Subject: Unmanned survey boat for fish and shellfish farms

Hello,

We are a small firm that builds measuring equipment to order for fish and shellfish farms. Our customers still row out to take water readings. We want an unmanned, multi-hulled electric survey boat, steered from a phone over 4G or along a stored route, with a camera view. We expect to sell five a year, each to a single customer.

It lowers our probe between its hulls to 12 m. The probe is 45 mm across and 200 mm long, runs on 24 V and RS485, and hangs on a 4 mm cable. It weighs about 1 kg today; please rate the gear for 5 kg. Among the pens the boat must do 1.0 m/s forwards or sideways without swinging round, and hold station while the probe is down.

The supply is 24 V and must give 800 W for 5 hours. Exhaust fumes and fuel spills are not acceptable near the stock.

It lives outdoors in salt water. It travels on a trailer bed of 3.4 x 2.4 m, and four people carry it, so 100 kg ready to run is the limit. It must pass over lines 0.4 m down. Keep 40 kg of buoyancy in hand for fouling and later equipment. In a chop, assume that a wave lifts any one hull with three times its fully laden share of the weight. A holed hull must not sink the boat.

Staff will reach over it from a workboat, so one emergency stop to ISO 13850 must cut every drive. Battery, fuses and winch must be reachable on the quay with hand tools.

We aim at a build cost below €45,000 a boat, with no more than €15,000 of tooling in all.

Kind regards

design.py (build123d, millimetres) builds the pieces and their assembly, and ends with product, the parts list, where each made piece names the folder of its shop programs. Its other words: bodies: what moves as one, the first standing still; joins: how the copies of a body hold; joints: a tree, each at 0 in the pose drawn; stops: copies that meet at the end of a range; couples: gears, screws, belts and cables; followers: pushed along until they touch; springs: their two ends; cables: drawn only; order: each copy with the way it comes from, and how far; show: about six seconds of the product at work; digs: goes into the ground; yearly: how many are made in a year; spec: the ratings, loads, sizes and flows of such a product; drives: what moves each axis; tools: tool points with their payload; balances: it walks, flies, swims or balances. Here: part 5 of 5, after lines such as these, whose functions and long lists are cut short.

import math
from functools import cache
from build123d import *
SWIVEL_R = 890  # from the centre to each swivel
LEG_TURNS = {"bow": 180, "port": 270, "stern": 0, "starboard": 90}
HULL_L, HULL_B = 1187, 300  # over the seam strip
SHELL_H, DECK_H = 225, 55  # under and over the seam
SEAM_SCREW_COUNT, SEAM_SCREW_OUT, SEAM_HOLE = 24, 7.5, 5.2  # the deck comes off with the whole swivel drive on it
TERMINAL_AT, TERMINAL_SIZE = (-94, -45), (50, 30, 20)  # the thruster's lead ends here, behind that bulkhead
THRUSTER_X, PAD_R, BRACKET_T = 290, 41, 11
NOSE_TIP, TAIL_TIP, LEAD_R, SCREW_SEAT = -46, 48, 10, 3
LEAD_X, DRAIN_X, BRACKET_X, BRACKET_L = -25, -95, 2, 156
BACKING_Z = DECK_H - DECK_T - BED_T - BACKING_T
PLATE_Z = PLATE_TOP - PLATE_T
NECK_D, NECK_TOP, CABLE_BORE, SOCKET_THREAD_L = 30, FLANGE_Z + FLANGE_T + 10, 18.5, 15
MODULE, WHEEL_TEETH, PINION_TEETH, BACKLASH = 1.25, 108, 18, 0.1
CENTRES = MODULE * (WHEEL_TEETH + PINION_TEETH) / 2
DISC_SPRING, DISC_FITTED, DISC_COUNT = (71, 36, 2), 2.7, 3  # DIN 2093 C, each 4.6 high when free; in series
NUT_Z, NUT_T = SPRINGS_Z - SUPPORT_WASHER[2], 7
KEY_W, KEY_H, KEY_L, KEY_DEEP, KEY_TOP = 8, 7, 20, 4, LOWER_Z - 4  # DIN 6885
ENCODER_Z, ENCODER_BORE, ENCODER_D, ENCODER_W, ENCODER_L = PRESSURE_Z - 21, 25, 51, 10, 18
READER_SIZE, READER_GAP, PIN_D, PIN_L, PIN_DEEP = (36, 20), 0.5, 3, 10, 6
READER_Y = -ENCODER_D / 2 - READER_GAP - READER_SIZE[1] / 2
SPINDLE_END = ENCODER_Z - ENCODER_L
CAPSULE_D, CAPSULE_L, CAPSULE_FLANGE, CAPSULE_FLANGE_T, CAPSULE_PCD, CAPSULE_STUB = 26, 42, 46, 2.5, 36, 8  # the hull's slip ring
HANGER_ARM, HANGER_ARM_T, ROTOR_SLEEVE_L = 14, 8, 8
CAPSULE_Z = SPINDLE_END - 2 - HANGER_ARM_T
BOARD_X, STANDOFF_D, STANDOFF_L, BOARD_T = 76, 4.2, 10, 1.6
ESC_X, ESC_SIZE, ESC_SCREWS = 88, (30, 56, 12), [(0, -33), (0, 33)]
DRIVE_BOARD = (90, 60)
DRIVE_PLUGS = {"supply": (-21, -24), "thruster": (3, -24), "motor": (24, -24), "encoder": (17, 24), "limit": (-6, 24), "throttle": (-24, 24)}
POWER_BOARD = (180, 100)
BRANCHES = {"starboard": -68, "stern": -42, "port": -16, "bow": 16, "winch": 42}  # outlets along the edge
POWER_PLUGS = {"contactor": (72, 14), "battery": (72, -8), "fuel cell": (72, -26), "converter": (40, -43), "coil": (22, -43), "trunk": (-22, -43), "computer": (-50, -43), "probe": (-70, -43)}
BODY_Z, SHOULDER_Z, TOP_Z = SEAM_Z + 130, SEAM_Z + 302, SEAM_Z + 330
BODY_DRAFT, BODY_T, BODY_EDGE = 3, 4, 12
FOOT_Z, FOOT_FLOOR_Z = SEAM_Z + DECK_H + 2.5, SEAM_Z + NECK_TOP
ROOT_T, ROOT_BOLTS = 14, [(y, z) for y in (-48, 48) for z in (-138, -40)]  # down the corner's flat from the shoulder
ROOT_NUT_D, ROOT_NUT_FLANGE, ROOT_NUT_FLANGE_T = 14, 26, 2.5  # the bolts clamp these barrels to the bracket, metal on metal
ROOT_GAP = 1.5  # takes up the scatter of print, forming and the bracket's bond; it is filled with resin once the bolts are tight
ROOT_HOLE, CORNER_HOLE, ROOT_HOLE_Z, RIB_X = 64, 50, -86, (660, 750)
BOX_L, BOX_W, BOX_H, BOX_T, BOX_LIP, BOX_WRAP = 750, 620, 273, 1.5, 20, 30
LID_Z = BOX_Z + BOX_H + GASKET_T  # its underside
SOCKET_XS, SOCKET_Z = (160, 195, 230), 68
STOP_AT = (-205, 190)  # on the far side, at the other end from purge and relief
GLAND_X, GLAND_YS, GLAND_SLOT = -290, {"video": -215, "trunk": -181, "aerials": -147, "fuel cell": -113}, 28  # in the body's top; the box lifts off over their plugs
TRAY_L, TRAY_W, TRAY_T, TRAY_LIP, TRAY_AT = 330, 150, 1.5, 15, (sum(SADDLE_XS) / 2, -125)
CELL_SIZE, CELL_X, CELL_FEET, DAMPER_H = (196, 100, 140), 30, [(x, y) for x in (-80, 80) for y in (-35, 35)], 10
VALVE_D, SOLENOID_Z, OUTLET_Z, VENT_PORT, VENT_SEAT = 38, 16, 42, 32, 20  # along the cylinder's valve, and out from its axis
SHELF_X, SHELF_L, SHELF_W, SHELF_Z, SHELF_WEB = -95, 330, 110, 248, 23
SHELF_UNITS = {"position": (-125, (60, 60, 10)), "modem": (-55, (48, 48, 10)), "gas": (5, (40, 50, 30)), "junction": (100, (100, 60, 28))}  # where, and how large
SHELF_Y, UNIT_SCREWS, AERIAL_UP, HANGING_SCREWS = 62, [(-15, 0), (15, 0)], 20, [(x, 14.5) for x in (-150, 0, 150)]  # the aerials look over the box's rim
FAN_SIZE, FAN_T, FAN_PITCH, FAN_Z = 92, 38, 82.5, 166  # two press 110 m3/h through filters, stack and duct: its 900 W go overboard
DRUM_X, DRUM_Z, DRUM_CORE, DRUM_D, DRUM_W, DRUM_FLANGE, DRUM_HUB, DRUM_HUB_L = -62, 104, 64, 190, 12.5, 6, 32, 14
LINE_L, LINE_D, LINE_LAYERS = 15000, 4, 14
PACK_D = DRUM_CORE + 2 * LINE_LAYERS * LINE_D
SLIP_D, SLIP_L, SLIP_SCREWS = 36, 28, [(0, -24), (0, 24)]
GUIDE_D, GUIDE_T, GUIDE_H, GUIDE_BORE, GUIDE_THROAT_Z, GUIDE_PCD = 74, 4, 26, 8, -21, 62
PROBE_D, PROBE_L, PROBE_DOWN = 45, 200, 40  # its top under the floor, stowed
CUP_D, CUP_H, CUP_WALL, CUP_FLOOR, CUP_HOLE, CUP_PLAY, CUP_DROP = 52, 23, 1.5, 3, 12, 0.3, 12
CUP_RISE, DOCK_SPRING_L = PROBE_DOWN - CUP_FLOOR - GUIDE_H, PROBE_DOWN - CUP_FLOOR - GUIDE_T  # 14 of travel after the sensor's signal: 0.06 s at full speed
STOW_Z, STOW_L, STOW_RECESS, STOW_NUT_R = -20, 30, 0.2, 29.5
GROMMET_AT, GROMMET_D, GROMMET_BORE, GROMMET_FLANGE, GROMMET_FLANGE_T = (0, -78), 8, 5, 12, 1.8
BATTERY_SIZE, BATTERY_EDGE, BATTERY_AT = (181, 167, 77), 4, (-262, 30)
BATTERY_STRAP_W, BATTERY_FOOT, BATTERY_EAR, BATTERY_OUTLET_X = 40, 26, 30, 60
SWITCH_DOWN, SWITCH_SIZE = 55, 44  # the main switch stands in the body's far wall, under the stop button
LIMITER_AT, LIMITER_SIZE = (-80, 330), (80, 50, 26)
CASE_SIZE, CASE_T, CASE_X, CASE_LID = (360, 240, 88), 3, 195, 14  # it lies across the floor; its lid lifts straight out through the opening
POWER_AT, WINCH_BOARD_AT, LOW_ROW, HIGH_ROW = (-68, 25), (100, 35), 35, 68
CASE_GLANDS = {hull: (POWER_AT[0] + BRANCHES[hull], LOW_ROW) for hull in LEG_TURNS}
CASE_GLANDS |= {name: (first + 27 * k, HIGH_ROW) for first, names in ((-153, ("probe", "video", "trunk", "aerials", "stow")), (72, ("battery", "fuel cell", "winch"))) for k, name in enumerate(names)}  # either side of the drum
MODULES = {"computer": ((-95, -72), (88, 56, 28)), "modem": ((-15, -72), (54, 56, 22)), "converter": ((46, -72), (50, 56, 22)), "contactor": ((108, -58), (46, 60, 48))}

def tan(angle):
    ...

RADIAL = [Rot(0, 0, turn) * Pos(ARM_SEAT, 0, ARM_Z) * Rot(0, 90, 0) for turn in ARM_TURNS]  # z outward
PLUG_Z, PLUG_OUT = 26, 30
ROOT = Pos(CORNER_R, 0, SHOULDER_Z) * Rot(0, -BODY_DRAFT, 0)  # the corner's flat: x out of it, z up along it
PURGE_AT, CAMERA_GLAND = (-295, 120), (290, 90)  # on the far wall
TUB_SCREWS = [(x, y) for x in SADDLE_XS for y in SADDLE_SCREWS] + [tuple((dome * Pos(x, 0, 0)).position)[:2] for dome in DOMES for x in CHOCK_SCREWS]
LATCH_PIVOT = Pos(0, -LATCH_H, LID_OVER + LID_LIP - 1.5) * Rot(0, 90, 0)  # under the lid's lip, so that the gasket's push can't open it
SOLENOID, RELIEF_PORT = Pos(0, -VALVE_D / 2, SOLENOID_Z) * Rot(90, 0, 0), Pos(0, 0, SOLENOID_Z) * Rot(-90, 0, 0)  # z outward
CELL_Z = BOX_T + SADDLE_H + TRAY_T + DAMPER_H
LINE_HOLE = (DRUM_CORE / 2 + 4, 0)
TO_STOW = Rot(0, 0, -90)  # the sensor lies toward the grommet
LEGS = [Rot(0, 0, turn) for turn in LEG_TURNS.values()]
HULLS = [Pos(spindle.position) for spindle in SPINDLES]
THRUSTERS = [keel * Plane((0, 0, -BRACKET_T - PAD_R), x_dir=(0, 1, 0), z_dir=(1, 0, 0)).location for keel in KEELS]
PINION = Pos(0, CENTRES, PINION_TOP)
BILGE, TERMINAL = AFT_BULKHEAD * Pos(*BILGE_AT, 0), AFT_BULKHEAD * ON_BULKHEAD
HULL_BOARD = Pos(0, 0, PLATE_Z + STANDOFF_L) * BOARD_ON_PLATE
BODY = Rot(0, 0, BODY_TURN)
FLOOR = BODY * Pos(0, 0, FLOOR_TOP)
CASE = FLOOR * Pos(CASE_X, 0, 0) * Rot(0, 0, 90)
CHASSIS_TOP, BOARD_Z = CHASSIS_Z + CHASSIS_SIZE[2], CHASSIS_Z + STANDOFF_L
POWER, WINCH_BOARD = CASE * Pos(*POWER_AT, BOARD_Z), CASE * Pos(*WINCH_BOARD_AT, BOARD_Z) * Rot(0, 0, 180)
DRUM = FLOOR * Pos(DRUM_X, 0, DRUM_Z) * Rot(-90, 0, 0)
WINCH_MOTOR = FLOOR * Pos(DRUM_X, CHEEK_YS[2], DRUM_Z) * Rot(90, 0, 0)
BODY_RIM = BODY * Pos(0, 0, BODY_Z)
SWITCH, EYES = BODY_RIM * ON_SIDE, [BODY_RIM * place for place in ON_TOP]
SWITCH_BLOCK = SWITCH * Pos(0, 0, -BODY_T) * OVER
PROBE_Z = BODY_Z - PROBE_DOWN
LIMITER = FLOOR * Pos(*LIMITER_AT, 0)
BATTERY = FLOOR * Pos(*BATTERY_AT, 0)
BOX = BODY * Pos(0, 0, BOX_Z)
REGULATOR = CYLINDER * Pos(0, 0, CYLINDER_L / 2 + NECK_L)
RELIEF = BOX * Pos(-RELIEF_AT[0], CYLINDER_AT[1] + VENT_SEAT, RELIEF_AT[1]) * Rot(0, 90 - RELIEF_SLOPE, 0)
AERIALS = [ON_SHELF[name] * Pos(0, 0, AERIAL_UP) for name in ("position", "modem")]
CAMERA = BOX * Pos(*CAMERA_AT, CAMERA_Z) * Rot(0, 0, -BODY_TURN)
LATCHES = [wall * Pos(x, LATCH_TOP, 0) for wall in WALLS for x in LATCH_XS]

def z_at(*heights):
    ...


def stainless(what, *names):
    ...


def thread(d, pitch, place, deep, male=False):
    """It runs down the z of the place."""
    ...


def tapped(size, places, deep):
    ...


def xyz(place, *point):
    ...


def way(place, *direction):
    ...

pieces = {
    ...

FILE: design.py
    **stainless("ISO7380 M4x16", "Skeg screw, nylon patch"), **stainless("ISO7380 M4x8", "Pinion end screw, thread lock"), **stainless("ISO7380 M3x8", "Lip screw", "Limiter screw, thread lock"),
    **stainless("ISO4026 M5x10", "Coupling set screw, thread lock"), **stainless("ISO4026 M4x5", "Encoder set screw, thread lock", "Slip ring set screw, thread lock"), **stainless("ISO4026 M4x4", "Pinion set screw, thread lock", "Bearing set screw, thread lock"), **stainless("ISO4026 M3x3", "Collar screw, thread lock"),
    **stainless("TAPPING 2.9x9.5", "Nozzle screw", "Arm screw", "Guard screw", "Capsule screw"), **stainless("TAPPING 2.9x13", "Drum guard screw"), **stainless("TAPPING 4.8x25", "Guide screw"),
    **stainless("TAPPING 2.9x19", "Reader screw"), **stainless("TAPPING 4.8x19", "Saddle screw", "Strap screw", "Tray screw"),
}
pieces["Spindle"]["threads"] = [thread(30, 1.5, Pos(0, 0, NUT_Z + 2), NUT_Z + 2 - ENCODER_Z, True), thread(20, 1.5, Pos(0, 0, NECK_TOP), SOCKET_THREAD_L)]
pieces["Leg insert"]["threads"] = tapped(8, z_at(BODY_T), BODY_T + ROOT_GAP + ROOT_T + ROOT_NUT_FLANGE_T)

TOP, BOTTOM, AFT, FORE = [0, 0, 1], [0, 0, -1], [1, 0, 0], [-1, 0, 0]


def nth(name, k=0, count=1):
    """The copies of a piece in set k, where each set has count of them."""
    return [f"{name}-{k * count + i + 1}" for i in range(count)]


def put(copies, side=None, travel=60):
    return {"put": copies, **({"from": side, "travel": travel} if side else {})}


def thread_in(copies, *path):
    """Along several straight moves, named from its place outward."""
    return {"put": copies, "path": list(path)}


def group(name, steps, side, travel):
    """Built aside, then brought as one."""
    return [{"group": name, "steps": steps}, put([f"@{name}"], side, travel)]


def thruster_steps(k, hull):
    one = lambda name, count=1: nth(name, k, count)
    fore_bush, aft_bush = one("Thruster bush", 2)
    steps = [put(one("Thruster base")), put([fore_bush], FORE), put([aft_bush], AFT), put(one("Thruster stator") + one("Thruster rotor"), AFT), put(one("Shaft collar"), FORE)]
    steps += [put(one("Collar screw, thread lock"), way(THRUSTERS[k], 1, 0, 0)), put(one("Propeller"), AFT), put(one("Propeller screw, thread lock", 2), AFT), put(one("Nozzle"), AFT, 80)]
    steps += [put([screw], way(THRUSTERS[k] * place, 0, 0, 1)) for screw, place in zip(one("Arm screw", 4), RADIAL)]
    steps += [put(one("Weed guard"), FORE), put(one("Guard screw", 2), FORE), put(one("Thruster bracket"), TOP), put(one("Nozzle screw", 4), TOP)]
    return group(f"{hull} thruster", steps, BOTTOM, 60) + [put(one("Keel screw, nylon patch", 4), BOTTOM, 100)]


def shell_steps(k, hull):
    one = lambda name, count=1: nth(name, k, count)
    steps = [put(one("Hull shell"))]
    for n, pad in enumerate(("Keel pad", "Skeg pad")):
        steps += group(f"{hull} {pad.lower()}", [put(one(pad)), put(nth("Pad insert", 2 * k + n, 4), BOTTOM)], TOP, 260)
    steps += [put(one("Keel gland"), TOP, 260), put(one("Drain plug"), BOTTOM)]
    fittings = [put(one("Bilge switch"), FORE), put(one("Sensor nut") + one("Thruster terminal"), AFT), put(one("Terminal screw, nylon patch", 2), FORE)]
    for n, (wall, inside, more) in enumerate((("Fore bulkhead", AFT, []), ("Aft bulkhead", FORE, fittings))):
        steps += group(f"{hull} {wall.lower()}", [put(one(wall)), put(nth("Cleat", 2 * k + n), inside), put(nth("Cleat insert", 2 * k + n, 2), TOP), *more], TOP, 260)
    steps += [put(one("Seam nut", SEAM_SCREW_COUNT), BOTTOM, 12), put(one("Seam strip"), TOP), put(one("Skeg"), BOTTOM), put(one("Skeg screw, nylon patch", 4), BOTTOM, 130)]
    return group(f"{hull} shell", steps + thruster_steps(k, hull) + [put(one("Fore buoyancy bag") + one("Aft buoyancy bag"), TOP, 260)], BOTTOM, 240)


def swivel_steps(k, hull):
    one = lambda name, count=1: nth(name, k, count)
    lower, upper = zip(one("Bearing outer ring", 2), one("Bearing inner ring", 2))
    housing = [put(one("Bearing housing")), put(list(lower), TOP, 120), put(one("Outer spacer") + one("Inner spacer"), TOP, 120), put(list(upper), TOP), put(one("Circlip"), TOP), put(one("Housing O-ring"), TOP)]
    housing += [put([seal], TOP) for seal in one("Lip seal", 2)]
    spindle = [put(one("Spindle")), put(one("Spindle dowel"), TOP), put(one("Hull socket"), TOP)]
    plate = [put(one("Motor plate")), put(one("Plate standoff", 4) + one("Hanger dowel", 2), BOTTOM), put(one("Swivel motor") + one("Swivel motor shaft"), TOP), put(one("Motor screw, thread lock", 4), BOTTOM)]
    plate += [put(one("Motor key"), AFT, 20), *[put(one(name), BOTTOM) for name in ("Pinion", "Pinion washer", "Pinion end screw, thread lock")], put(one("Pinion set screw, thread lock"), AFT, 20)]
    plate += [put(one("Speed controller"), BOTTOM), put(one("Controller screw", 2), BOTTOM), put(one("Drive board"), TOP), put(one("Hull board screw", 4), TOP)]
    encoder = [put(one("Encoder hanger")), put(one("Reader dowel", 2), BOTTOM), put(one("Encoder reader"), AFT), put(one("Reader screw", 2), BOTTOM)]
    encoder += [put(one("Hull slip ring stator") + one("Hull slip ring rotor"), BOTTOM), put(one("Capsule screw", 3), BOTTOM), put(one("Rotor sleeve"), TOP)]
    linings = one("Clutch lining", 2)
    clutch = [*one("Clutch hub"), linings[0], *one("Swivel wheel"), linings[1], *one("Pressure plate"), *one("Spring sleeve"), *one("Disc spring", DISC_COUNT), *one("Support washer"), *one("Spindle nut")]
    steps = [put(one("Hull deck")), put(one("Sealant bed"), BOTTOM, 80), put(one("Backing plate"), BOTTOM, 80)]
    steps += [*group(f"{hull} housing", housing, BOTTOM, 80), put(one("Housing screw, nylon patch", 6), BOTTOM, 120), *group(f"{hull} spindle", spindle, TOP, 160)]
    steps += [thread_in(one("Key"), way(LEGS[k], KEY_DEEP + 0.3, 0, 0), [0, 0, -80]), *group(f"{hull} drive", plate, BOTTOM, 120), put(one("Plate screw, thread lock", 4), BOTTOM)]
    steps += [put([copy], BOTTOM, 80) for copy in clutch] + [put(one("Encoder ring"), BOTTOM), put(one("Encoder set screw, thread lock"), way(LEGS[k], -1, 0, 0), 20)]
    return steps + [*group(f"{hull} encoder", encoder, BOTTOM, 60), put(one("Hanger screw", 2), BOTTOM)]


def hull_steps(k, hull):
    closing = (("Bonded seal", 4), ("Cleat screw, nylon patch", 4), ("Deck cap", 4), ("Seam screw, nylon patch", SEAM_SCREW_COUNT), ("Hatch", 1))
    return swivel_steps(k, hull) + shell_steps(k, hull) + [put(nth(name, k, count), TOP) for name, count in closing]


def copies_in(steps):
    return [copy for step in steps for copy in (copies_in(step["steps"]) if "steps" in step else step["put"]) if copy[0] != "@"]


bodies, joints, couples, drives, joins, order, hulls_on = {"frame": ["Body shell-1"]}, [], [], [], [], [put(["Body shell-1"])], []
order += [put(nth(name, 0, count * len(EYES)), side) for name, count, side in (("Eye strap", 1, TOP), ("Eye screw", 2, TOP), ("Eye washer", 2, BOTTOM), ("Eye nut", 2, BOTTOM))]
ON_LEG = ("Spindle", "Spindle dowel", "Hull socket", "Key", "Swivel wheel", "Spindle nut", "Encoder ring", "Encoder set screw, thread lock", "Inner spacer", "Bearing inner ring")
ON_LEG += ("Clutch hub", "Clutch lining", "Pressure plate", "Spring sleeve", "Disc spring", "Support washer", "Hull slip ring rotor", "Rotor sleeve")
ON_PINION = ("Pinion", "Pinion set screw, thread lock", "Pinion washer", "Pinion end screw, thread lock", "Motor key", "Swivel motor shaft")
ON_PROPELLER = ("Thruster rotor", "Propeller", "Propeller screw, thread lock", "Shaft collar", "Collar screw, thread lock")
for k, hull in enumerate(LEG_TURNS):
    steps, n, out = hull_steps(k, hull), k + 1, way(LEGS[k] * ROOT, 1, 0, 0)
    kinds = {copy: copy.rpartition("-")[0] for copy in copies_in(steps)}
    bodies[f"{hull} hull"] = [copy for copy, kind in kinds.items() if kind not in ON_LEG + ON_PINION + ON_PROPELLER]
    bodies[f"{hull} pinion"] = [copy for copy, kind in kinds.items() if kind in ON_PINION]
    bodies[f"{hull} propeller"] = [copy for copy, kind in kinds.items() if kind in ON_PROPELLER]
    joints += [
        {"name": f"{hull} swivel", "type": "hinge", "on": "frame", "moves": f"{hull} hull", "at": xyz(HULLS[k], 0, 0, 0), "axis": TOP, "range": [-180, 180]},
        {"name": f"{hull} pinion", "type": "hinge", "on": f"{hull} hull", "moves": f"{hull} pinion", "at": xyz(HULLS[k] * PINION), "axis": TOP},
        {"name": f"{hull} propeller", "type": "hinge", "on": f"{hull} hull", "moves": f"{hull} propeller", "at": xyz(THRUSTERS[k]), "axis": FORE},
    ]
    couples.append({"follows": f"{hull} pinion", "drive": f"{hull} swivel", "ratio": WHEEL_TEETH / PINION_TEETH, "between": [f"Pinion-{n}", f"Swivel wheel-{n}"]})
    # Laden and 30 degrees off the flow, a hull asks 23 N m at the cruising speed of 1 m/s, and 51 at 1.5
    drives += [
        {"joint": f"{hull} swivel", "by": [f"Swivel motor-{n}", f"Swivel motor shaft-{n}"], "rated": 33, "peak": 54, "speed": 24},  # 6 and 10 N m through 6 to 1; the worm holds the angle
        {"joint": f"{hull} propeller", "by": [f"Thruster stator-{n}", f"Thruster rotor-{n}"], "rated": 0.2, "peak": 0.35, "speed": 24000},
    ]
    # The corner brackets are bonded with a film of elastic sealant, which isn't drawn
    glued = [("Hull shell", other) for other in ("Fore bulkhead", "Aft bulkhead", "Keel pad", "Skeg pad", "Seam strip")] + [("Hull deck", "Hatch"), ("Thruster base", "Thruster stator")]
    glued += [("Hull deck", "Sealant bed"), ("Backing plate", "Sealant bed"), ("Leg", "Root bedding"), ("Fore buoyancy bag", "Fore bulkhead"), ("Aft buoyancy bag", "Keel pad")]
    joins += [[f"{a}-{n}", f"{b}-{n}", "glue"] for a, b in glued] + [["Body shell-1", f"Corner bracket-{n}", "glue"], [f"Circlip-{n}", f"Bearing housing-{n}", "snap"]]
    pressed = [("Lip seal", 2, "Bearing housing"), ("Bearing inner ring", 2, "Spindle"), ("Spindle dowel", 1, "Spindle"), ("Thruster bush", 2, "Thruster base")]
    pressed += [("Plate standoff", 4, "Motor plate"), ("Leg insert", 4, "Leg"), ("Corner nut", 2, "Corner bracket"), ("Box nut", 1, "Corner bracket"), ("Seam nut", SEAM_SCREW_COUNT, "Hull shell")]
    pressed += [("Rotor sleeve", 1, "Spindle"), ("Rotor sleeve", 1, "Hull slip ring rotor"), ("Hanger dowel", 2, "Motor plate"), ("Reader dowel", 2, "Encoder hanger"), ("Deck cap", 4, "Hull deck")]
    joins += [[copy, f"{host}-{n}", "press"] for name, count, host in pressed for copy in nth(name, k, count)]
    joins += [[copy, f"{pad}-{n}", "press"] for i, pad in enumerate(("Keel pad", "Skeg pad")) for copy in nth("Pad insert", 2 * k + i, 4)]
    for i, wall in enumerate(("Fore", "Aft"), 2 * k):
        joins += [[f"Cleat-{i + 1}", f"{wall} bulkhead-{n}", "glue"], *[[copy, f"Cleat-{i + 1}", "press"] for copy in nth("Cleat insert", i, 2)]]
    joins.append(["Body shell-1", f"Root bedding-{n}", "glue"])
    order += [{"group": f"{hull} corner", "steps": [put([f"Corner bracket-{n}"]), put(nth("Corner nut", k, 2), TOP, 20), put([f"Box nut-{n}"], BOTTOM, 20)]}, put([f"@{hull} corner"], BOTTOM, 220)]
    inserts = [thread_in([copy], *[way(LEGS[k] * ROOT, *move) for move in ((21, 0, 0), (0, -y, ROOT_HOLE_Z - z), (-60, 0, 0))]) for copy, (y, z) in zip(nth("Leg insert", k, 4), ROOT_BOLTS)]
    order += group(f"{hull} leg", [put([f"Leg-{n}"]), *inserts], out, 60) + [thread_in(nth("Leg bolt, nylon patch", k, 4), way(LEGS[k] * ROOT, -80, 0, 0), [0, 0, -260])]
    order.append({"put": [f"Root bedding-{n}"], "in_place": "poured"})
    hulls_on += group(f"{hull} hull", steps, BOTTOM, 80) + [put([f"Clamp ring-{n}"], TOP, 120), put(nth("Foot bolt, thread lock", k, 6), TOP, 120), put([f"Hull plug-{n}"], TOP, 100), put([f"Foot cap-{n}"], TOP, 120), put(nth("Cap screw", k, 2), TOP, 100)]

EAST, WEST, NORTH, SOUTH = way(BODY, 1, 0, 0), way(BODY, -1, 0, 0), way(BODY, 0, 1, 0), way(BODY, 0, -1, 0)  # along and across the box
winch = [put(["Drum shaft-1"]), put(["Drum-1"], NORTH, 160), put(["Drum pin-1"], EAST), {"put": ["Probe cable-1"], "in_place": "wound"}]
for k, (outside, inside) in enumerate(((SOUTH, NORTH), (NORTH, SOUTH))):
    side = [put(nth("Bearing cheek", k)), put(nth("Cheek nut", k, 2), TOP), put(nth("Bearing nut", k, 2), inside), put(nth("Drum bearing housing", k) + nth("Drum bearing ring", k), outside), put(nth("Bearing screw", k, 2), outside)]
    fitted, screws = (["Drum guard-1"], "Drum guard screw") if k else (["Slip ring stator-1", "Slip ring rotor-1"], "Slip ring screw")
    side += [put(fitted, inside), put(nth(screws, 0, 2), outside)]
    winch += group(f"winch side {k + 1}", side, outside, 90)
winch += [put(["Coupling-1"], NORTH), *group("winch motor", [put(["Motor cheek-1"]), put(nth("Cheek nut", 2, 2), TOP), put(["Winch motor-1", "Winch motor shaft-1"], NORTH), put(nth("Winch motor screw, thread lock", 0, 4), SOUTH), put(["Motor key-5"], EAST, 20)], NORTH, 60)]
winch += [put(nth("Coupling set screw, thread lock", 0, 2), EAST, 120), put([*nth("Bearing set screw, thread lock", 0, 2), "Slip ring set screw, thread lock-1"], TOP, 100)]
chassis = [put(["Chassis plate-1"]), put(nth("Chassis standoff", 0, 10), BOTTOM), put(["Computer-1", "Modem-1", "Converter-1", "Contactor-1"], TOP), put(nth("Module screw, nylon patch", 0, 8), BOTTOM)]
chassis += [put(["Power board-1", "Drive board-5"], TOP), put(nth("Case board screw", 0, 10), TOP)]
dock = [put(["Probe dock-1"]), *[put([copy], TOP) for copy in ("Sensor nut-5", "Dock cup-1", "Dock spring-1", "Line guide-1")], put(["Stow sensor-1"], SOUTH), put(["Sensor nut-6"], SOUTH)]
floor = [put(["Floor-1"]), put(nth("Floor beam", 0, 2), TOP, 80), put(["Floor grommet-1"], TOP), put(["Winch base-1"], TOP), *group("dock", dock, BOTTOM, 60), put(nth("Guide screw", 0, 3), TOP)]
floor += [put(["Charge limiter-1"], TOP), put(nth("Limiter screw, thread lock", 0, 2), BOTTOM)]
floor += [*group("winch", winch, TOP, 60), put(nth("Winch screw, thread lock", 0, 6), BOTTOM), put(["Battery-1"], TOP), *group("strap", [put(["Battery strap-1"]), put(nth("Strap nut", 0, 2), TOP), put(["Battery liner-1"], BOTTOM, 100)], TOP, 100), put(nth("Battery screw, thread lock", 0, 2), BOTTOM)]
floor += [put(["Electronics case-1"], TOP), put(nth("Case screw", 0, 4), BOTTOM), *group("chassis", chassis, TOP, 100), put(nth("Chassis screw", 0, 4), TOP, 100), put(nth("Case gland", 0, len(CASE_GLANDS)), WEST, 20)]
floor += [put(["Case lid-1"], TOP), put(nth("Case lid screw", 0, 4), TOP)]
order += [put(["Main switch knob-1"], way(SWITCH, 0, 0, 1)), put(["Main switch contacts-1"], way(SWITCH, 0, 0, -1))]
# The floor stays on. Battery, fuses and winch are reached from above, with no power: four bolts and five plugs free the box.
order += [{"group": "floor", "steps": floor}, put(["@floor"], BOTTOM, 210), put(nth("Floor screw, thread lock", 0, 8), BOTTOM, 200), *hulls_on, put(["Probe-1"], BOTTOM, 400)]
order += [put(nth("Box gland", 0, 4), TOP), *[thread_in([nut], [0, 0, -20], way(BODY, 120, 50, 0), [0, 0, 60]) for nut in nth("Gland nut", 0, 4)]]

shell_of_box = [put(["Box tub-1"]), put(nth("Lip nut", 0, 3), BOTTOM, 20)]
for k, outside in enumerate((WEST, EAST)):
    shell_of_box += group(f"box end {k + 1}", [put(nth("Box end", k)), put(nth("Fan nut", k, 4), outside)], outside, 60)
shell_of_box += [put([f"Vent hood-{n}"], side) for n, side in enumerate((WEST, EAST, SOUTH), 1)] + [put(["Wall stiffener-1", *nth("Wall rib", 0, 2)], SOUTH), put(["Wall stiffener-2", *nth("Wall rib", 1, 2), "Camera bracket-1"], NORTH)]
shell_of_box += [put(["Box gland-5", "Box gland-6", "Box gland-7", "Emergency stop button-1", *nth("Lashing ring", 1, 2)], NORTH)]
shell_of_box += [put(["Gland nut-5", "Gland nut-6", "Gland nut-7", "Emergency stop contacts-1", *nth("Ring washer", 1, 2)], SOUTH), put(nth("Ring nut", 1, 2), SOUTH), put(nth("Service socket", 0, 3) + nth("Lashing ring", 0, 2), SOUTH)]
shell_of_box += [put(["Gland nut-8", "Gland nut-9", "Gland nut-10", *nth("Ring washer", 0, 2)], NORTH), put(nth("Ring nut", 0, 2), NORTH)]
for k, inside in enumerate((EAST, WEST)):
    shell_of_box += [put(nth(name, k, count), inside, 110) for name, count in (("Vent membrane", 2), ("Fan", 1), ("Filter housing", 1), ("Fan screw", 4), ("Filter cartridge", 1))]
shell_of_box += [put(["Camera-1"], TOP), put(["Camera screw-1"], BOTTOM), put(nth("Saddle", 0, 2) + nth("Cylinder chock", 0, 2), TOP, 300)]
shell_of_box += [put(nth("Saddle screw", 0, len(TUB_SCREWS)) + nth("Box foot", 0, 2), BOTTOM), put(nth("Saddle liner", 0, 2), TOP, 260)]
order += [put([*nth("Box pad", 0, 4), "Cable collar-1", "Body gasket-1"], TOP), put(nth("Box spacer", 0, 4), TOP), *group("box", shell_of_box, TOP, 60)]
order += [thread_in(nth("Box washer", k), [0, 0, 150], way(leg, -40, 0, 0), [0, 0, 200]) for k, leg in enumerate(LEGS)] + [put(nth("Box bolt", 0, 4), TOP, 320)]
cell = [put(["Fuel cell-1"]), put(["Exhaust duct-1"], SOUTH), put(nth("Duct screw", 0, 2), WEST), put(nth("Duct screw", 1, 2), EAST), put(["Duct seal-1"], SOUTH)]
cell += [put(nth("Damper", 0, 4), BOTTOM), put(["Cell tray-1"], BOTTOM), put(nth("Cell screw, thread lock", 0, 4), BOTTOM)]
order += [{"group": "fuel cell", "steps": cell}, thread_in(["@fuel cell"], way(BODY, 0, 25, 0), [0, 0, 280]), put(nth("Tray screw", 0, 4), TOP, 280)]
order += [*group("cylinder", [put(["Hydrogen cylinder-1"]), put(["Regulator-1", "Gas valve-1"], EAST)], TOP, 280), put(["Relief pipe-1"], NORTH, 160), put(["Relief cap-1"], way(RELIEF, 0, 0, 1))]
order += [put(nth("Cylinder strap", 0, 2), TOP, 200), put(nth("Strap screw", 0, 4), TOP, 200)]
shelf = [put(["Shelf-1"]), put(["Hydrogen sensor-1", "Junction box-1", *nth("Aerial spacer", 0, 4)], TOP), put(["Position aerial-1", "Modem aerial-1"], TOP), put(nth("Shelf screw", 0, 4) + nth("Aerial screw", 0, 4), BOTTOM)]
order += [*group("shelf", shelf, TOP, 60), put(nth("Lip screw", 0, 3), TOP)]
LID_GASKETS = nth("Lid gasket", 0, 2) + nth("Lid end gasket", 0, 2)
order += group("lid", [put(["Lid-1"]), put(LID_GASKETS[:2], BOTTOM), put(LID_GASKETS[2:], BOTTOM)], TOP, 60)
for k, side in enumerate((SOUTH, NORTH)):
    order += [put(list(unit), side) for names, count in ((("Latch base", "Latch claw"), 4), (("Latch rivet", "Rivet mandrel"), 8)) for unit in zip(*[nth(name, k, count) for name in names])]

joins += [["Box tub-1", copy, "weld"] for copy in ("Box end-1", "Box end-2", "Vent hood-3", "Wall stiffener-1", "Wall stiffener-2", *nth("Wall rib", 0, 4))]  # TIG, stitched
joins += [["Box end-1", "Vent hood-1", "weld"], ["Box end-2", "Vent hood-2", "weld"], ["Box end-1", "Camera bracket-1", "weld"]] + [["Floor-1", beam, "weld"] for beam in nth("Floor beam", 0, 2)]
joins += [["Lid-1", gasket, "glue"] for gasket in LID_GASKETS] + [["Box tub-1", foot, "glue"] for foot in nth("Box foot", 0, 2)] + [["Body shell-1", "Body gasket-1", "glue"], ["Exhaust duct-1", "Duct seal-1", "glue"]]
joins += [[f"Box end-{k + 1}", patch, "glue"] for k in range(2) for patch in nth("Vent membrane", k, 2)]
joins += [["Regulator-1", "Relief pipe-1", "crimp"], ["Relief cap-1", "Relief pipe-1", "press"]]  # the vent port's ferrule bites the pipe
joins += [[f"Filter cartridge-{n}", f"Filter housing-{n}", "press"] for n in (1, 2)]
joins += [["Battery strap-1", "Battery liner-1", "glue"], ["Body shell-1", "Cable collar-1", "glue"]] + [[f"Saddle-{n}", f"Saddle liner-{n}", "glue"] for n in (1, 2)]
joins += [[strap, "Hydrogen cylinder-1", "clamp"] for strap in nth("Cylinder strap", 0, 2)] + [["Drum pin-1", "Drum shaft-1", "press"]]
CLINCHED = {"Bearing cheek-1": nth("Cheek nut", 0, 2) + nth("Bearing nut", 0, 2), "Bearing cheek-2": nth("Cheek nut", 1, 2) + nth("Bearing nut", 1, 2), "Motor cheek-1": nth("Cheek nut", 2, 2)}
CLINCHED |= {"Battery strap-1": nth("Strap nut", 0, 2), "Box end-1": nth("Fan nut", 0, 4), "Box end-2": nth("Fan nut", 1, 4), "Box tub-1": nth("Lip nut", 0, 3), "Chassis plate-1": nth("Chassis standoff", 0, 10)}
joins += [[copy, host, "press"] for host, copies in CLINCHED.items() for copy in copies]  # self-clinching

for n, latch in enumerate(LATCHES, 1):
    bodies[f"claw {n}"] = [f"Latch claw-{n}"]
    joints.append({"name": f"latch {n}", "type": "hinge", "on": "frame", "moves": f"claw {n}", "at": xyz(latch * LATCH_PIVOT), "axis": way(latch, 1, 0, 0), "range": [0, 60], "holds_by": [f"Latch base-{n}", f"Latch claw-{n}"]})
bodies["lid"] = ["Lid-1", *LID_GASKETS]
joints.append({"name": "lid", "type": "slide", "on": "frame", "moves": "lid", "at": [0, 0, LID_Z], "axis": TOP, "range": [0, 60], "loose": True, "after": {f"latch {n + 1}": 60 for n in range(len(LATCHES))}})

LINE_RATIO = round(math.radians(-DRUM_X), 4)  # mm of line a degree, the mean of the thirteen working layers; depth is read from the probe's own pressure sensor
LINE_AT = [0, 0, BODY_Z + GUIDE_THROAT_Z]
bodies["drum"] = ["Drum-1", "Probe cable-1", "Drum shaft-1", "Drum pin-1", "Coupling-1", "Winch motor shaft-1", "Motor key-5", "Slip ring rotor-1", "Slip ring set screw, thread lock-1"]
bodies["drum"] += [copy for name in ("Drum bearing ring", "Bearing set screw, thread lock", "Coupling set screw, thread lock") for copy in nth(name, 0, 2)]
bodies["probe"], bodies["cup"] = ["Probe-1"], ["Dock cup-1"]
joints += [
    {"name": "winch", "type": "hinge", "on": "frame", "moves": "drum", "at": xyz(DRUM), "axis": NORTH, "range": [0, round(LINE_L / LINE_RATIO)]},
    {"name": "probe line", "type": "cord", "on": "frame", "moves": "probe", "at": LINE_AT, "axis": BOTTOM, "range": [0, LINE_L]},
    {"name": "dock", "type": "slide", "on": "frame", "moves": "cup", "at": [0, 0, PROBE_Z], "axis": TOP, "range": [-CUP_DROP, CUP_RISE]},
]
couples.append({"follows": "probe line", "drive": "winch", "ratio": LINE_RATIO, "drum": "Drum-1"})
drives.append({"joint": "winch", "by": ["Winch motor-1", "Winch motor shaft-1"], "rated": 6, "peak": 8, "speed": 144})  # the coupling slips at the peak


def spots(frame, *points):
    return [(frame * Pos(*point)).position for point in points]


def lead(d, corners, body="frame", finish="black rubber"):
    """A cable along straight runs, bent at each corner to a little over three diameters."""
    ways = [(b - a).normalized() for a, b in zip(corners, corners[1:])]
    through = [(corners[0], ways[0])]
    for corner, before, after in zip(corners[1:], ways, ways[1:]):
        back = 3.2 * d * tan(before.get_angle(after) / 2)
        through += [(corner - before * back, before), (corner + after * back, after)]
    through.append((corners[-1], ways[-1]))
    return {"d": d, "finish": finish, "through": [[body, [round(v, 2) for v in point], [round(v, 4) for v in along]] for point, along in through]}


def arch(a, b, z):
    """Up from a, across at z, and down to b."""
    return [a, (*a[:2], z), (*b[:2], z), b]


def upright(board, plugs, name, high=8):
    """The mouth of an upright socket on a board."""
    return tuple((board * Pos(*plugs[name], BOARD_T + high)).position)


def at_edge(board, x, y):
    """The mouth of a lying socket at a board's edge."""
    return tuple((board * Pos(x, y, BOARD_T + 5.4)).position)


def hull_cables(k, hull):
    supply, feed, motor = (at_edge(HULL_BOARD, DRIVE_PLUGS[name][0], -DRIVE_BOARD[1] / 2) for name in ("supply", "thruster", "motor"))
    encoder, bilge, throttle = (upright(HULL_BOARD, DRIVE_PLUGS, name) for name in ("encoder", "limit", "throttle"))
    esc_aft, esc_z, keel_x, axis_z = ESC_X + ESC_SIZE[0] / 2, PLATE_Z - 9.5, THRUSTER_X + LEAD_X, -SHELL_H - BRACKET_T - PAD_R
    ring_z, switch = CAPSULE_Z - CAPSULE_L + 4, tuple((BILGE * Pos(0, 0, -6)).position)
    reader = (READER_SIZE[0] / 2, READER_Y, ENCODER_Z - ENCODER_W / 2)
    box_x, box_y, box_z = (TERMINAL * Pos(0, 0, TERMINAL_SIZE[2] / 2)).position
    runs = [
        (5, [(CAPSULE_D / 2, 0, ring_z), (50, 0, ring_z), (124, supply[1], ring_z), (124, *supply[1:]), supply]),
        (4, [feed, (126, *feed[1:]), (126, 12, esc_z), (esc_aft, 12, esc_z)]),
        (4, [(esc_aft, -8, esc_z), (134, -8, esc_z), (box_x, -45, esc_z), (box_x, box_y + TERMINAL_SIZE[1] / 2, esc_z)]),  # unclamped through the hatch, to lift the deck
        (4, [(box_x, box_y, box_z - TERMINAL_SIZE[0] / 2), (box_x, box_y, -95), (keel_x, 0, -165), (keel_x, 0, axis_z + LEAD_R), (THRUSTER_X + 1, 0, axis_z + LEAD_R)]),
        (4, [(-110, CENTRES, 2), (-110, CENTRES, 16), (122, motor[1], 16), (122, *motor[1:]), motor]),
        (3, [reader, (45, *reader[1:]), (56, -74, reader[2]), (56, -74, 6), (68, -10, 6), (*encoder[:2], 6), encoder]),
        (3, [switch, (20, *switch[1:]), (20, 76, -140), (bilge[0], 98, -70), (bilge[0], 98, 10), (*bilge[:2], 10), bilge]),
        (3, [throttle, (*throttle[:2], -4), (ESC_X - 10, -62, -4), (ESC_X - 10, -62, esc_z), (ESC_X - 10, -ESC_SIZE[1] / 2, esc_z)]),
    ]
    in_spindle = lead(5, spots(HULLS[k], (0, 0, NECK_TOP - 12), (0, 0, SPINDLE_END + ROTOR_SLEEVE_L)))  # both its ends stand with the leg
    return [in_spindle] + [lead(d, spots(HULLS[k], *corners), f"{hull} hull") for d, corners in runs]


def leg_cable(k, hull):
    y, hole_z, plug_z = CASE_GLANDS[hull][0], (ROOT * Pos(0, 0, ROOT_HOLE_Z)).position.Z, FOOT_FLOOR_Z + PLUG_Z
    across = {"bow": [(31, y), (31, -18), (64, 12), (64, 240), (-200, 240)], "port": [(20, y), (-20, -235), (-200, -235)], "stern": [(18, y), (18, -235), (200, -235)], "starboard": [(31, y), (31, -222), (345, -222), (345, 200), (290, 240)]}[hull]
    inside = spots(CASE, at_edge(ON_POWER, BRANCHES[hull], POWER_BOARD[1] / 2)) + spots(FLOOR, *[(*spot, LOW_ROW) for spot in across])
    return lead(7, inside + spots(LEGS[k], (430, 0, hole_z), (600, 0, hole_z), (SWIVEL_R - 75, 0, plug_z), (SWIVEL_R - PLUG_OUT, 0, plug_z)))

def out_of_case(start, gland_name, aside=0, over=HIGH_ROW, out=45):
    """Up from a socket, across the case at the height over, and out of its gland."""
    x = CASE_GLANDS[gland_name][0] + aside
    return spots(CASE, start, (*start[:2], over), (x, 70, over), *[(x, 95, HIGH_ROW)] * (over != HIGH_ROW), (x, CASE_SIZE[1] / 2 + out, HIGH_ROW))


def into_box(name, start, low, high, aside=0):
    """From a spot on the floor up to the height low, across to the gland of that name, and up into the box to the height high."""
    x, y = GLAND_X + aside, GLAND_YS[name]
    return spots(FLOOR, (*start, low), (x, y, low)) + spots(BOX, (x, y, high))


def case_to_box(start, name, low, high, aside=0, over=HIGH_ROW):
    return out_of_case(start, name, aside, over) + into_box(name, (-40, GLAND_YS[name] + aside), low, high, aside)


ON_POWER, ON_WINCH_BOARD = CASE.inverse() * POWER, CASE.inverse() * WINCH_BOARD
SOCKET = {name: upright(ON_POWER, POWER_PLUGS, name, 15 if name in ("contactor", "battery", "fuel cell") else 8) for name in POWER_PLUGS}
TOPS = {name: CHASSIS_TOP + size[2] for name, (_, size) in MODULES.items()}
WINCH_FEED, WINCH_OUT = (at_edge(ON_WINCH_BOARD, DRIVE_PLUGS[name][0], -DRIVE_BOARD[1] / 2) for name in ("supply", "motor"))
WINCH_BRANCH = at_edge(ON_POWER, BRANCHES["winch"], POWER_BOARD[1] / 2)
PORT_Z, SHELF_MID, AERIAL_Z = SHELF_Z + 14, SHELF_Y - BOX_W / 2, SHELF_Z + AERIAL_UP + 4
JUNCTION_X = SHELF_X + SHELF_UNITS["junction"][0]
CELL_WEST, CELL_EAST = (TRAY_AT[0] + CELL_X + side * CELL_SIZE[0] / 2 for side in (-1, 1))
COIL = tuple((BOX.inverse() * REGULATOR * SOLENOID * Pos(-13, 0, 24)).position)


def pole(x, y):
    """Straight out of a terminal on the back of the main switch."""
    return spots(SWITCH_BLOCK, (x, y, SWITCH_SIZE), (x, y, SWITCH_SIZE + 30))


def front_port(x, to=TRAY_AT[1]):
    return [(JUNCTION_X + x, SHELF_MID + 30, PORT_Z), (JUNCTION_X + x, to, PORT_Z)]


def side_port(y, to):
    return [(JUNCTION_X + 50, SHELF_MID + y, PORT_Z), (to, SHELF_MID + y, PORT_Z)]


# Rails, 24 V nominal. Bus, 40 A: the fuel cell (27 V, 30 A, 40 A fuse) and the buffer battery (25.6 V, 40 A fuse), each through a pole of the main switch.
#   The charge limiter lets 5 A into the battery and 40 A out. Each source has two thin-walled cores of 4 mm2, drawn as one cable
#   Drive rail, 40 A: the bus after the contactor; a 10 A fuse and a four-core cable (2 x 1.5 mm2, RS485) for each hull, 5 A for the winch.
#   Control rail, 3 A, which never leaves the case: converter (5 V computer, 12 V modem) and the power board's controller.
#   Trunk rail, 3 A: both fans, camera, gas valve, hydrogen sensor, contactor coil.
#   Probe, through a self-resetting fuse of 0.75 A from the drive rail, with an isolated RS485 port of its own: a cut line costs only the probe.
# In each hull, behind its slip ring and on its drive board: swivel motor, 3 A peak, H-bridge; thruster, 6 A from the rail and 8 A in its windings
#   at the peak, speed controller with a throttle lead; swivel encoder and bilge switch, inputs. The worm gears hold without brakes.
#   Nothing winds up, so a swivel needs no end switch; its encoder reads the hull itself, also after the clutch has slipped.
# Winch, on the fifth drive board: motor, H-bridge; its Hall encoder and the stow sensor, inputs. Probe: through the drum's slip ring.
# Trunk cable to the junction box: fans, gas valve, the camera's supply, fuel cell data, service sockets (bus, data, 2 A charger), and the loop
#   of stop button and hydrogen sensor, which feeds the contactor's coil and the gas valve: either one cuts all drives and the gas.
# Video: Ethernet in the camera's lead to the junction box, on to the computer, and out by the modem.
OFF_DRUM = FLOOR * Pos(DRUM_X, 0, DRUM_Z) * Rot(0, 10, 0) * Pos((PACK_D - LINE_D) / 2, 0, 0)
cables = [{"d": LINE_D, "finish": "#e0b020 rubber", "through": [["frame", xyz(OFF_DRUM), way(OFF_DRUM, 0, 0, -1)], ["frame", LINE_AT, BOTTOM], ["probe", [0, 0, PROBE_Z], BOTTOM]]}]
cables.append(lead(2, spots(DRUM, (11, 0, -20), (*LINE_HOLE, -20), (*LINE_HOLE, -DRUM_W / 2)), "drum"))  # slip ring to the line's end
for k, hull in enumerate(LEG_TURNS):
    cables += [leg_cable(k, hull), *hull_cables(k, hull)]
cables += [lead(d, spots(CASE, *corners)) for d, corners in (
    (5, [WINCH_BRANCH, (WINCH_BRANCH[0], 100, LOW_ROW), (WINCH_FEED[0], 100, LOW_ROW), WINCH_FEED]),
    *[(5, arch((SOCKET["contactor"][0] + side * 3.6, *SOCKET["contactor"][1:]), (MODULES["contactor"][0][0], MODULES["contactor"][0][1] + side * 10, TOPS["contactor"]), 87)) for side in (-1, 1)],
    (3, [SOCKET["coil"], (*SOCKET["coil"][:2], 52), (60, -58, 52), (87, -58, 52)]),
    (4, arch(SOCKET["converter"], (28, -52, TOPS["converter"]), 62)),
    (3, arch((42, -84, TOPS["converter"]), (-15, -84, TOPS["modem"]), 60)),
    (3, arch((57, -92, TOPS["converter"]), (-60, -92, TOPS["computer"]), 68)),
    (3, arch((-5, -70, TOPS["modem"]), (-58, -70, TOPS["computer"]), 62)),
    (3, arch(SOCKET["computer"], (-119, -60, TOPS["computer"]), 66)),
)]
cables += [
    lead(7, spots(BATTERY, *[(BATTERY_OUTLET_X, BATTERY_SIZE[1] / 2 + out, BATTERY_SIZE[2] / 2) for out in (10, 38)]) + pole(-11, -11)[::-1]),
    lead(7, pole(11, -11) + spots(LIMITER, (-75, 0, 12), (-LIMITER_SIZE[0] / 2, 0, 12))),
    lead(7, out_of_case(SOCKET["battery"], "battery", out=70) + spots(FLOOR, (5, 260, HIGH_ROW)) + spots(LIMITER, (85, 0, 12), (LIMITER_SIZE[0] / 2, 0, 12))),
    lead(7, out_of_case(SOCKET["fuel cell"], "fuel cell", out=55) + spots(FLOOR, (20, 300, 125)) + pole(11, 11)[::-1]),
    lead(7, pole(-11, 11) + spots(FLOOR, (-385, 200, 160)) + into_box("fuel cell", (-385, GLAND_YS["fuel cell"]), 160, CELL_Z + 20) + spots(BOX, (CELL_WEST, GLAND_YS["fuel cell"], CELL_Z + 20))),
    lead(7, case_to_box(SOCKET["trunk"], "trunk", 130, PORT_Z) + spots(BOX, *front_port(-26, GLAND_YS["trunk"])[::-1])),
    lead(5, case_to_box((-100, -55, TOPS["computer"]), "video", 112, PORT_Z, over=76) + spots(BOX, *front_port(-40, -198)[::-1])),
    lead(3, case_to_box((-80, -55, TOPS["computer"]), "aerials", 143, AERIAL_Z, -1.7) + spots(AERIALS[0], (0, 50, 4), (0, 30, 4))),
    lead(3, case_to_box((-25, -55, TOPS["modem"]), "aerials", 148, AERIAL_Z, 1.7) + spots(AERIALS[1], (0, 50, 4), (0, 24, 4))),
    lead(4, out_of_case(SOCKET["probe"], "probe", out=36) + spots(FLOOR, (39, CASE_GLANDS["probe"][0], 160), (DRUM_X, -34, 160), (DRUM_X, -34, DRUM_Z + SLIP_D / 2))),
    lead(4, out_of_case(upright(ON_WINCH_BOARD, DRIVE_PLUGS, "limit"), "stow", over=80, out=60) + spots(FLOOR, (*GROMMET_AT, 55)) + spots(BODY_RIM, (*GROMMET_AT, STOW_Z)) + spots(BODY_RIM * TO_STOW, (CUP_D / 2 + STOW_RECESS + STOW_L + 4, 0, STOW_Z))),
    lead(3.4, spots(CASE, WINCH_OUT, (WINCH_OUT[0], 80, LOW_ROW), *[(CASE_GLANDS["winch"][0] - 1.75, y, HIGH_ROW) for y in (100, 156)]) + spots(WINCH_MOTOR, (100, 45, -65), (-100, 45, -65), (-100, 45, -22), (-100, 21, -22))),
    lead(3, out_of_case(upright(ON_WINCH_BOARD, DRIVE_PLUGS, "encoder"), "winch", 1.9, out=33) + spots(WINCH_MOTOR, (104, 45, -72), (-111, 45, -72), (-111, 45, -22), (-111, 18, -22))),
]
cables += [lead(d, spots(BOX, *corners)) for d, corners in (
    (4, [(JUNCTION_X - 50, SHELF_MID, PORT_Z), (SHELF_X + SHELF_UNITS["gas"][0] + 20, SHELF_MID, PORT_Z)]),
    (4, [*front_port(14, -70), (STOP_AT[0], 285, PORT_Z), (STOP_AT[0], 285, STOP_AT[1] + 20)]),
    (4, [*front_port(28, -55), *[(JUNCTION_X + 28, y, PORT_Z - 28) for y in (-55, TRAY_AT[1] + CELL_SIZE[1] / 2)]]),
    (4, [*front_port(41, -190), (COIL[0], -100, PORT_Z), (*COIL[:2], PORT_Z), COIL]),
    *[(3, [*port, *[(side * (BOX_L / 2 - 26), y, z) for y, z in ((-100, PORT_Z), (-100, FAN_Z), (-FAN_SIZE / 2, FAN_Z))]]) for side, port in ((-1, front_port(-13, -100)), (1, side_port(20, 250)))],
    *[(4, [*side_port(y, 270 + y), (270 + y, SHELF_MID + y, SOCKET_Z), (x, SHELF_MID + y, SOCKET_Z), (x, 14 - BOX_W / 2, SOCKET_Z)]) for x, y in zip(SOCKET_XS, (8, -2, -12))],
)]
cables.append(lead(5, spots(BOX, *front_port(0, -80), (-CAMERA_GLAND[0], 280, PORT_Z), *[(-CAMERA_GLAND[0], y, CAMERA_GLAND[1]) for y in (280, 349)]) + spots(CAMERA, (50, 0, 35), (18, 0, 35))))
cables += [lead(5, corners, finish="#2a62c0 plastic") for corners in (
    spots(REGULATOR, (0, -32, OUTLET_Z), (0, -85, OUTLET_Z)) + spots(BOX, *[(x, y, CELL_Z + CELL_SIZE[2] - 50) for x, y in ((200, 50), (200, TRAY_AT[1]), (CELL_EAST + 10, TRAY_AT[1]))]),
    spots(BOX, *[(x, TRAY_AT[1], CELL_Z + CELL_SIZE[2] - 25) for x in (CELL_EAST + 10, 230)], (230, 70, 180), (-PURGE_AT[0], 110, 180), (-PURGE_AT[0], 235, 180), *[(-PURGE_AT[0], y, PURGE_AT[1]) for y in (260, BOX_W / 2 + 21)]),
)]


def pattern(*angles, turns):
    """The hulls at these angles, bow, port, stern and starboard, with the propellers running."""
    return {**{f"{hull} swivel": a for hull, a in zip(LEG_TURNS, angles)}, **{f"{hull} propeller": 360 * turns for hull in LEG_TURNS}}


product = {
    "name": "Four-hull unmanned survey boat with swivelling hulls and a fuel cell",
    "yearly": 5,
    "pieces": pieces,
    "bodies": bodies,
    "joins": joins,
    "joints": joints,
    "stops": [{"joint": "dock", "at": -CUP_DROP, "between": ["Dock cup-1", "Probe dock-1"]}, {"joint": "dock", "at": CUP_RISE, "between": ["Dock cup-1", "Line guide-1"]}],
    "followers": [{"joint": "dock", "between": ["Dock cup-1", "Probe-1"], "toward": -1}],
    "springs": [{"copy": "Dock spring-1", "from": ["cup", [0, 0, PROBE_Z + CUP_FLOOR]], "to": ["frame", [0, 0, BODY_Z - GUIDE_T]]}],
    "couples": couples,
    "drives": drives,
    "tools": [{"on": "Probe-1", "at": [0, 0, PROBE_Z - PROBE_L], "payload_kg": 5}],
    "balances": True,
    "digs": ["Probe-1"],
    "cables": cables,
    "order": order,
    "show": [
        {"move": pattern(30, 0, -30, 0, turns=2), "seconds": 1},  # a turn under way
        {"move": pattern(90, 90, 90, 90, turns=4), "seconds": 1.2},  # sideways
        {"move": pattern(0, 90, 180, -90, turns=6), "seconds": 1.3},  # the cross, on station
        {"move": {"winch": 190}, "seconds": 1},  # the probe goes down
        {"move": {"winch": 0}, "seconds": 0.7},
        {"move": pattern(0, 0, 0, 0, turns=9), "seconds": 1.5},
    ],
    "spec": {"grams": 75000, "size": [2 * SWIVEL_R + HULL_L, 2 * SWIVEL_R + HULL_B, None], "volts": 24, "watts": 800, "run_hours": 5, "use": "outdoor, wet, salt water",
             "loads": [{"on": "Backing plate-2", "newtons": 1000, "way": TOP, "at": xyz(HULLS[1], 0, 0, BACKING_Z)}]},
}
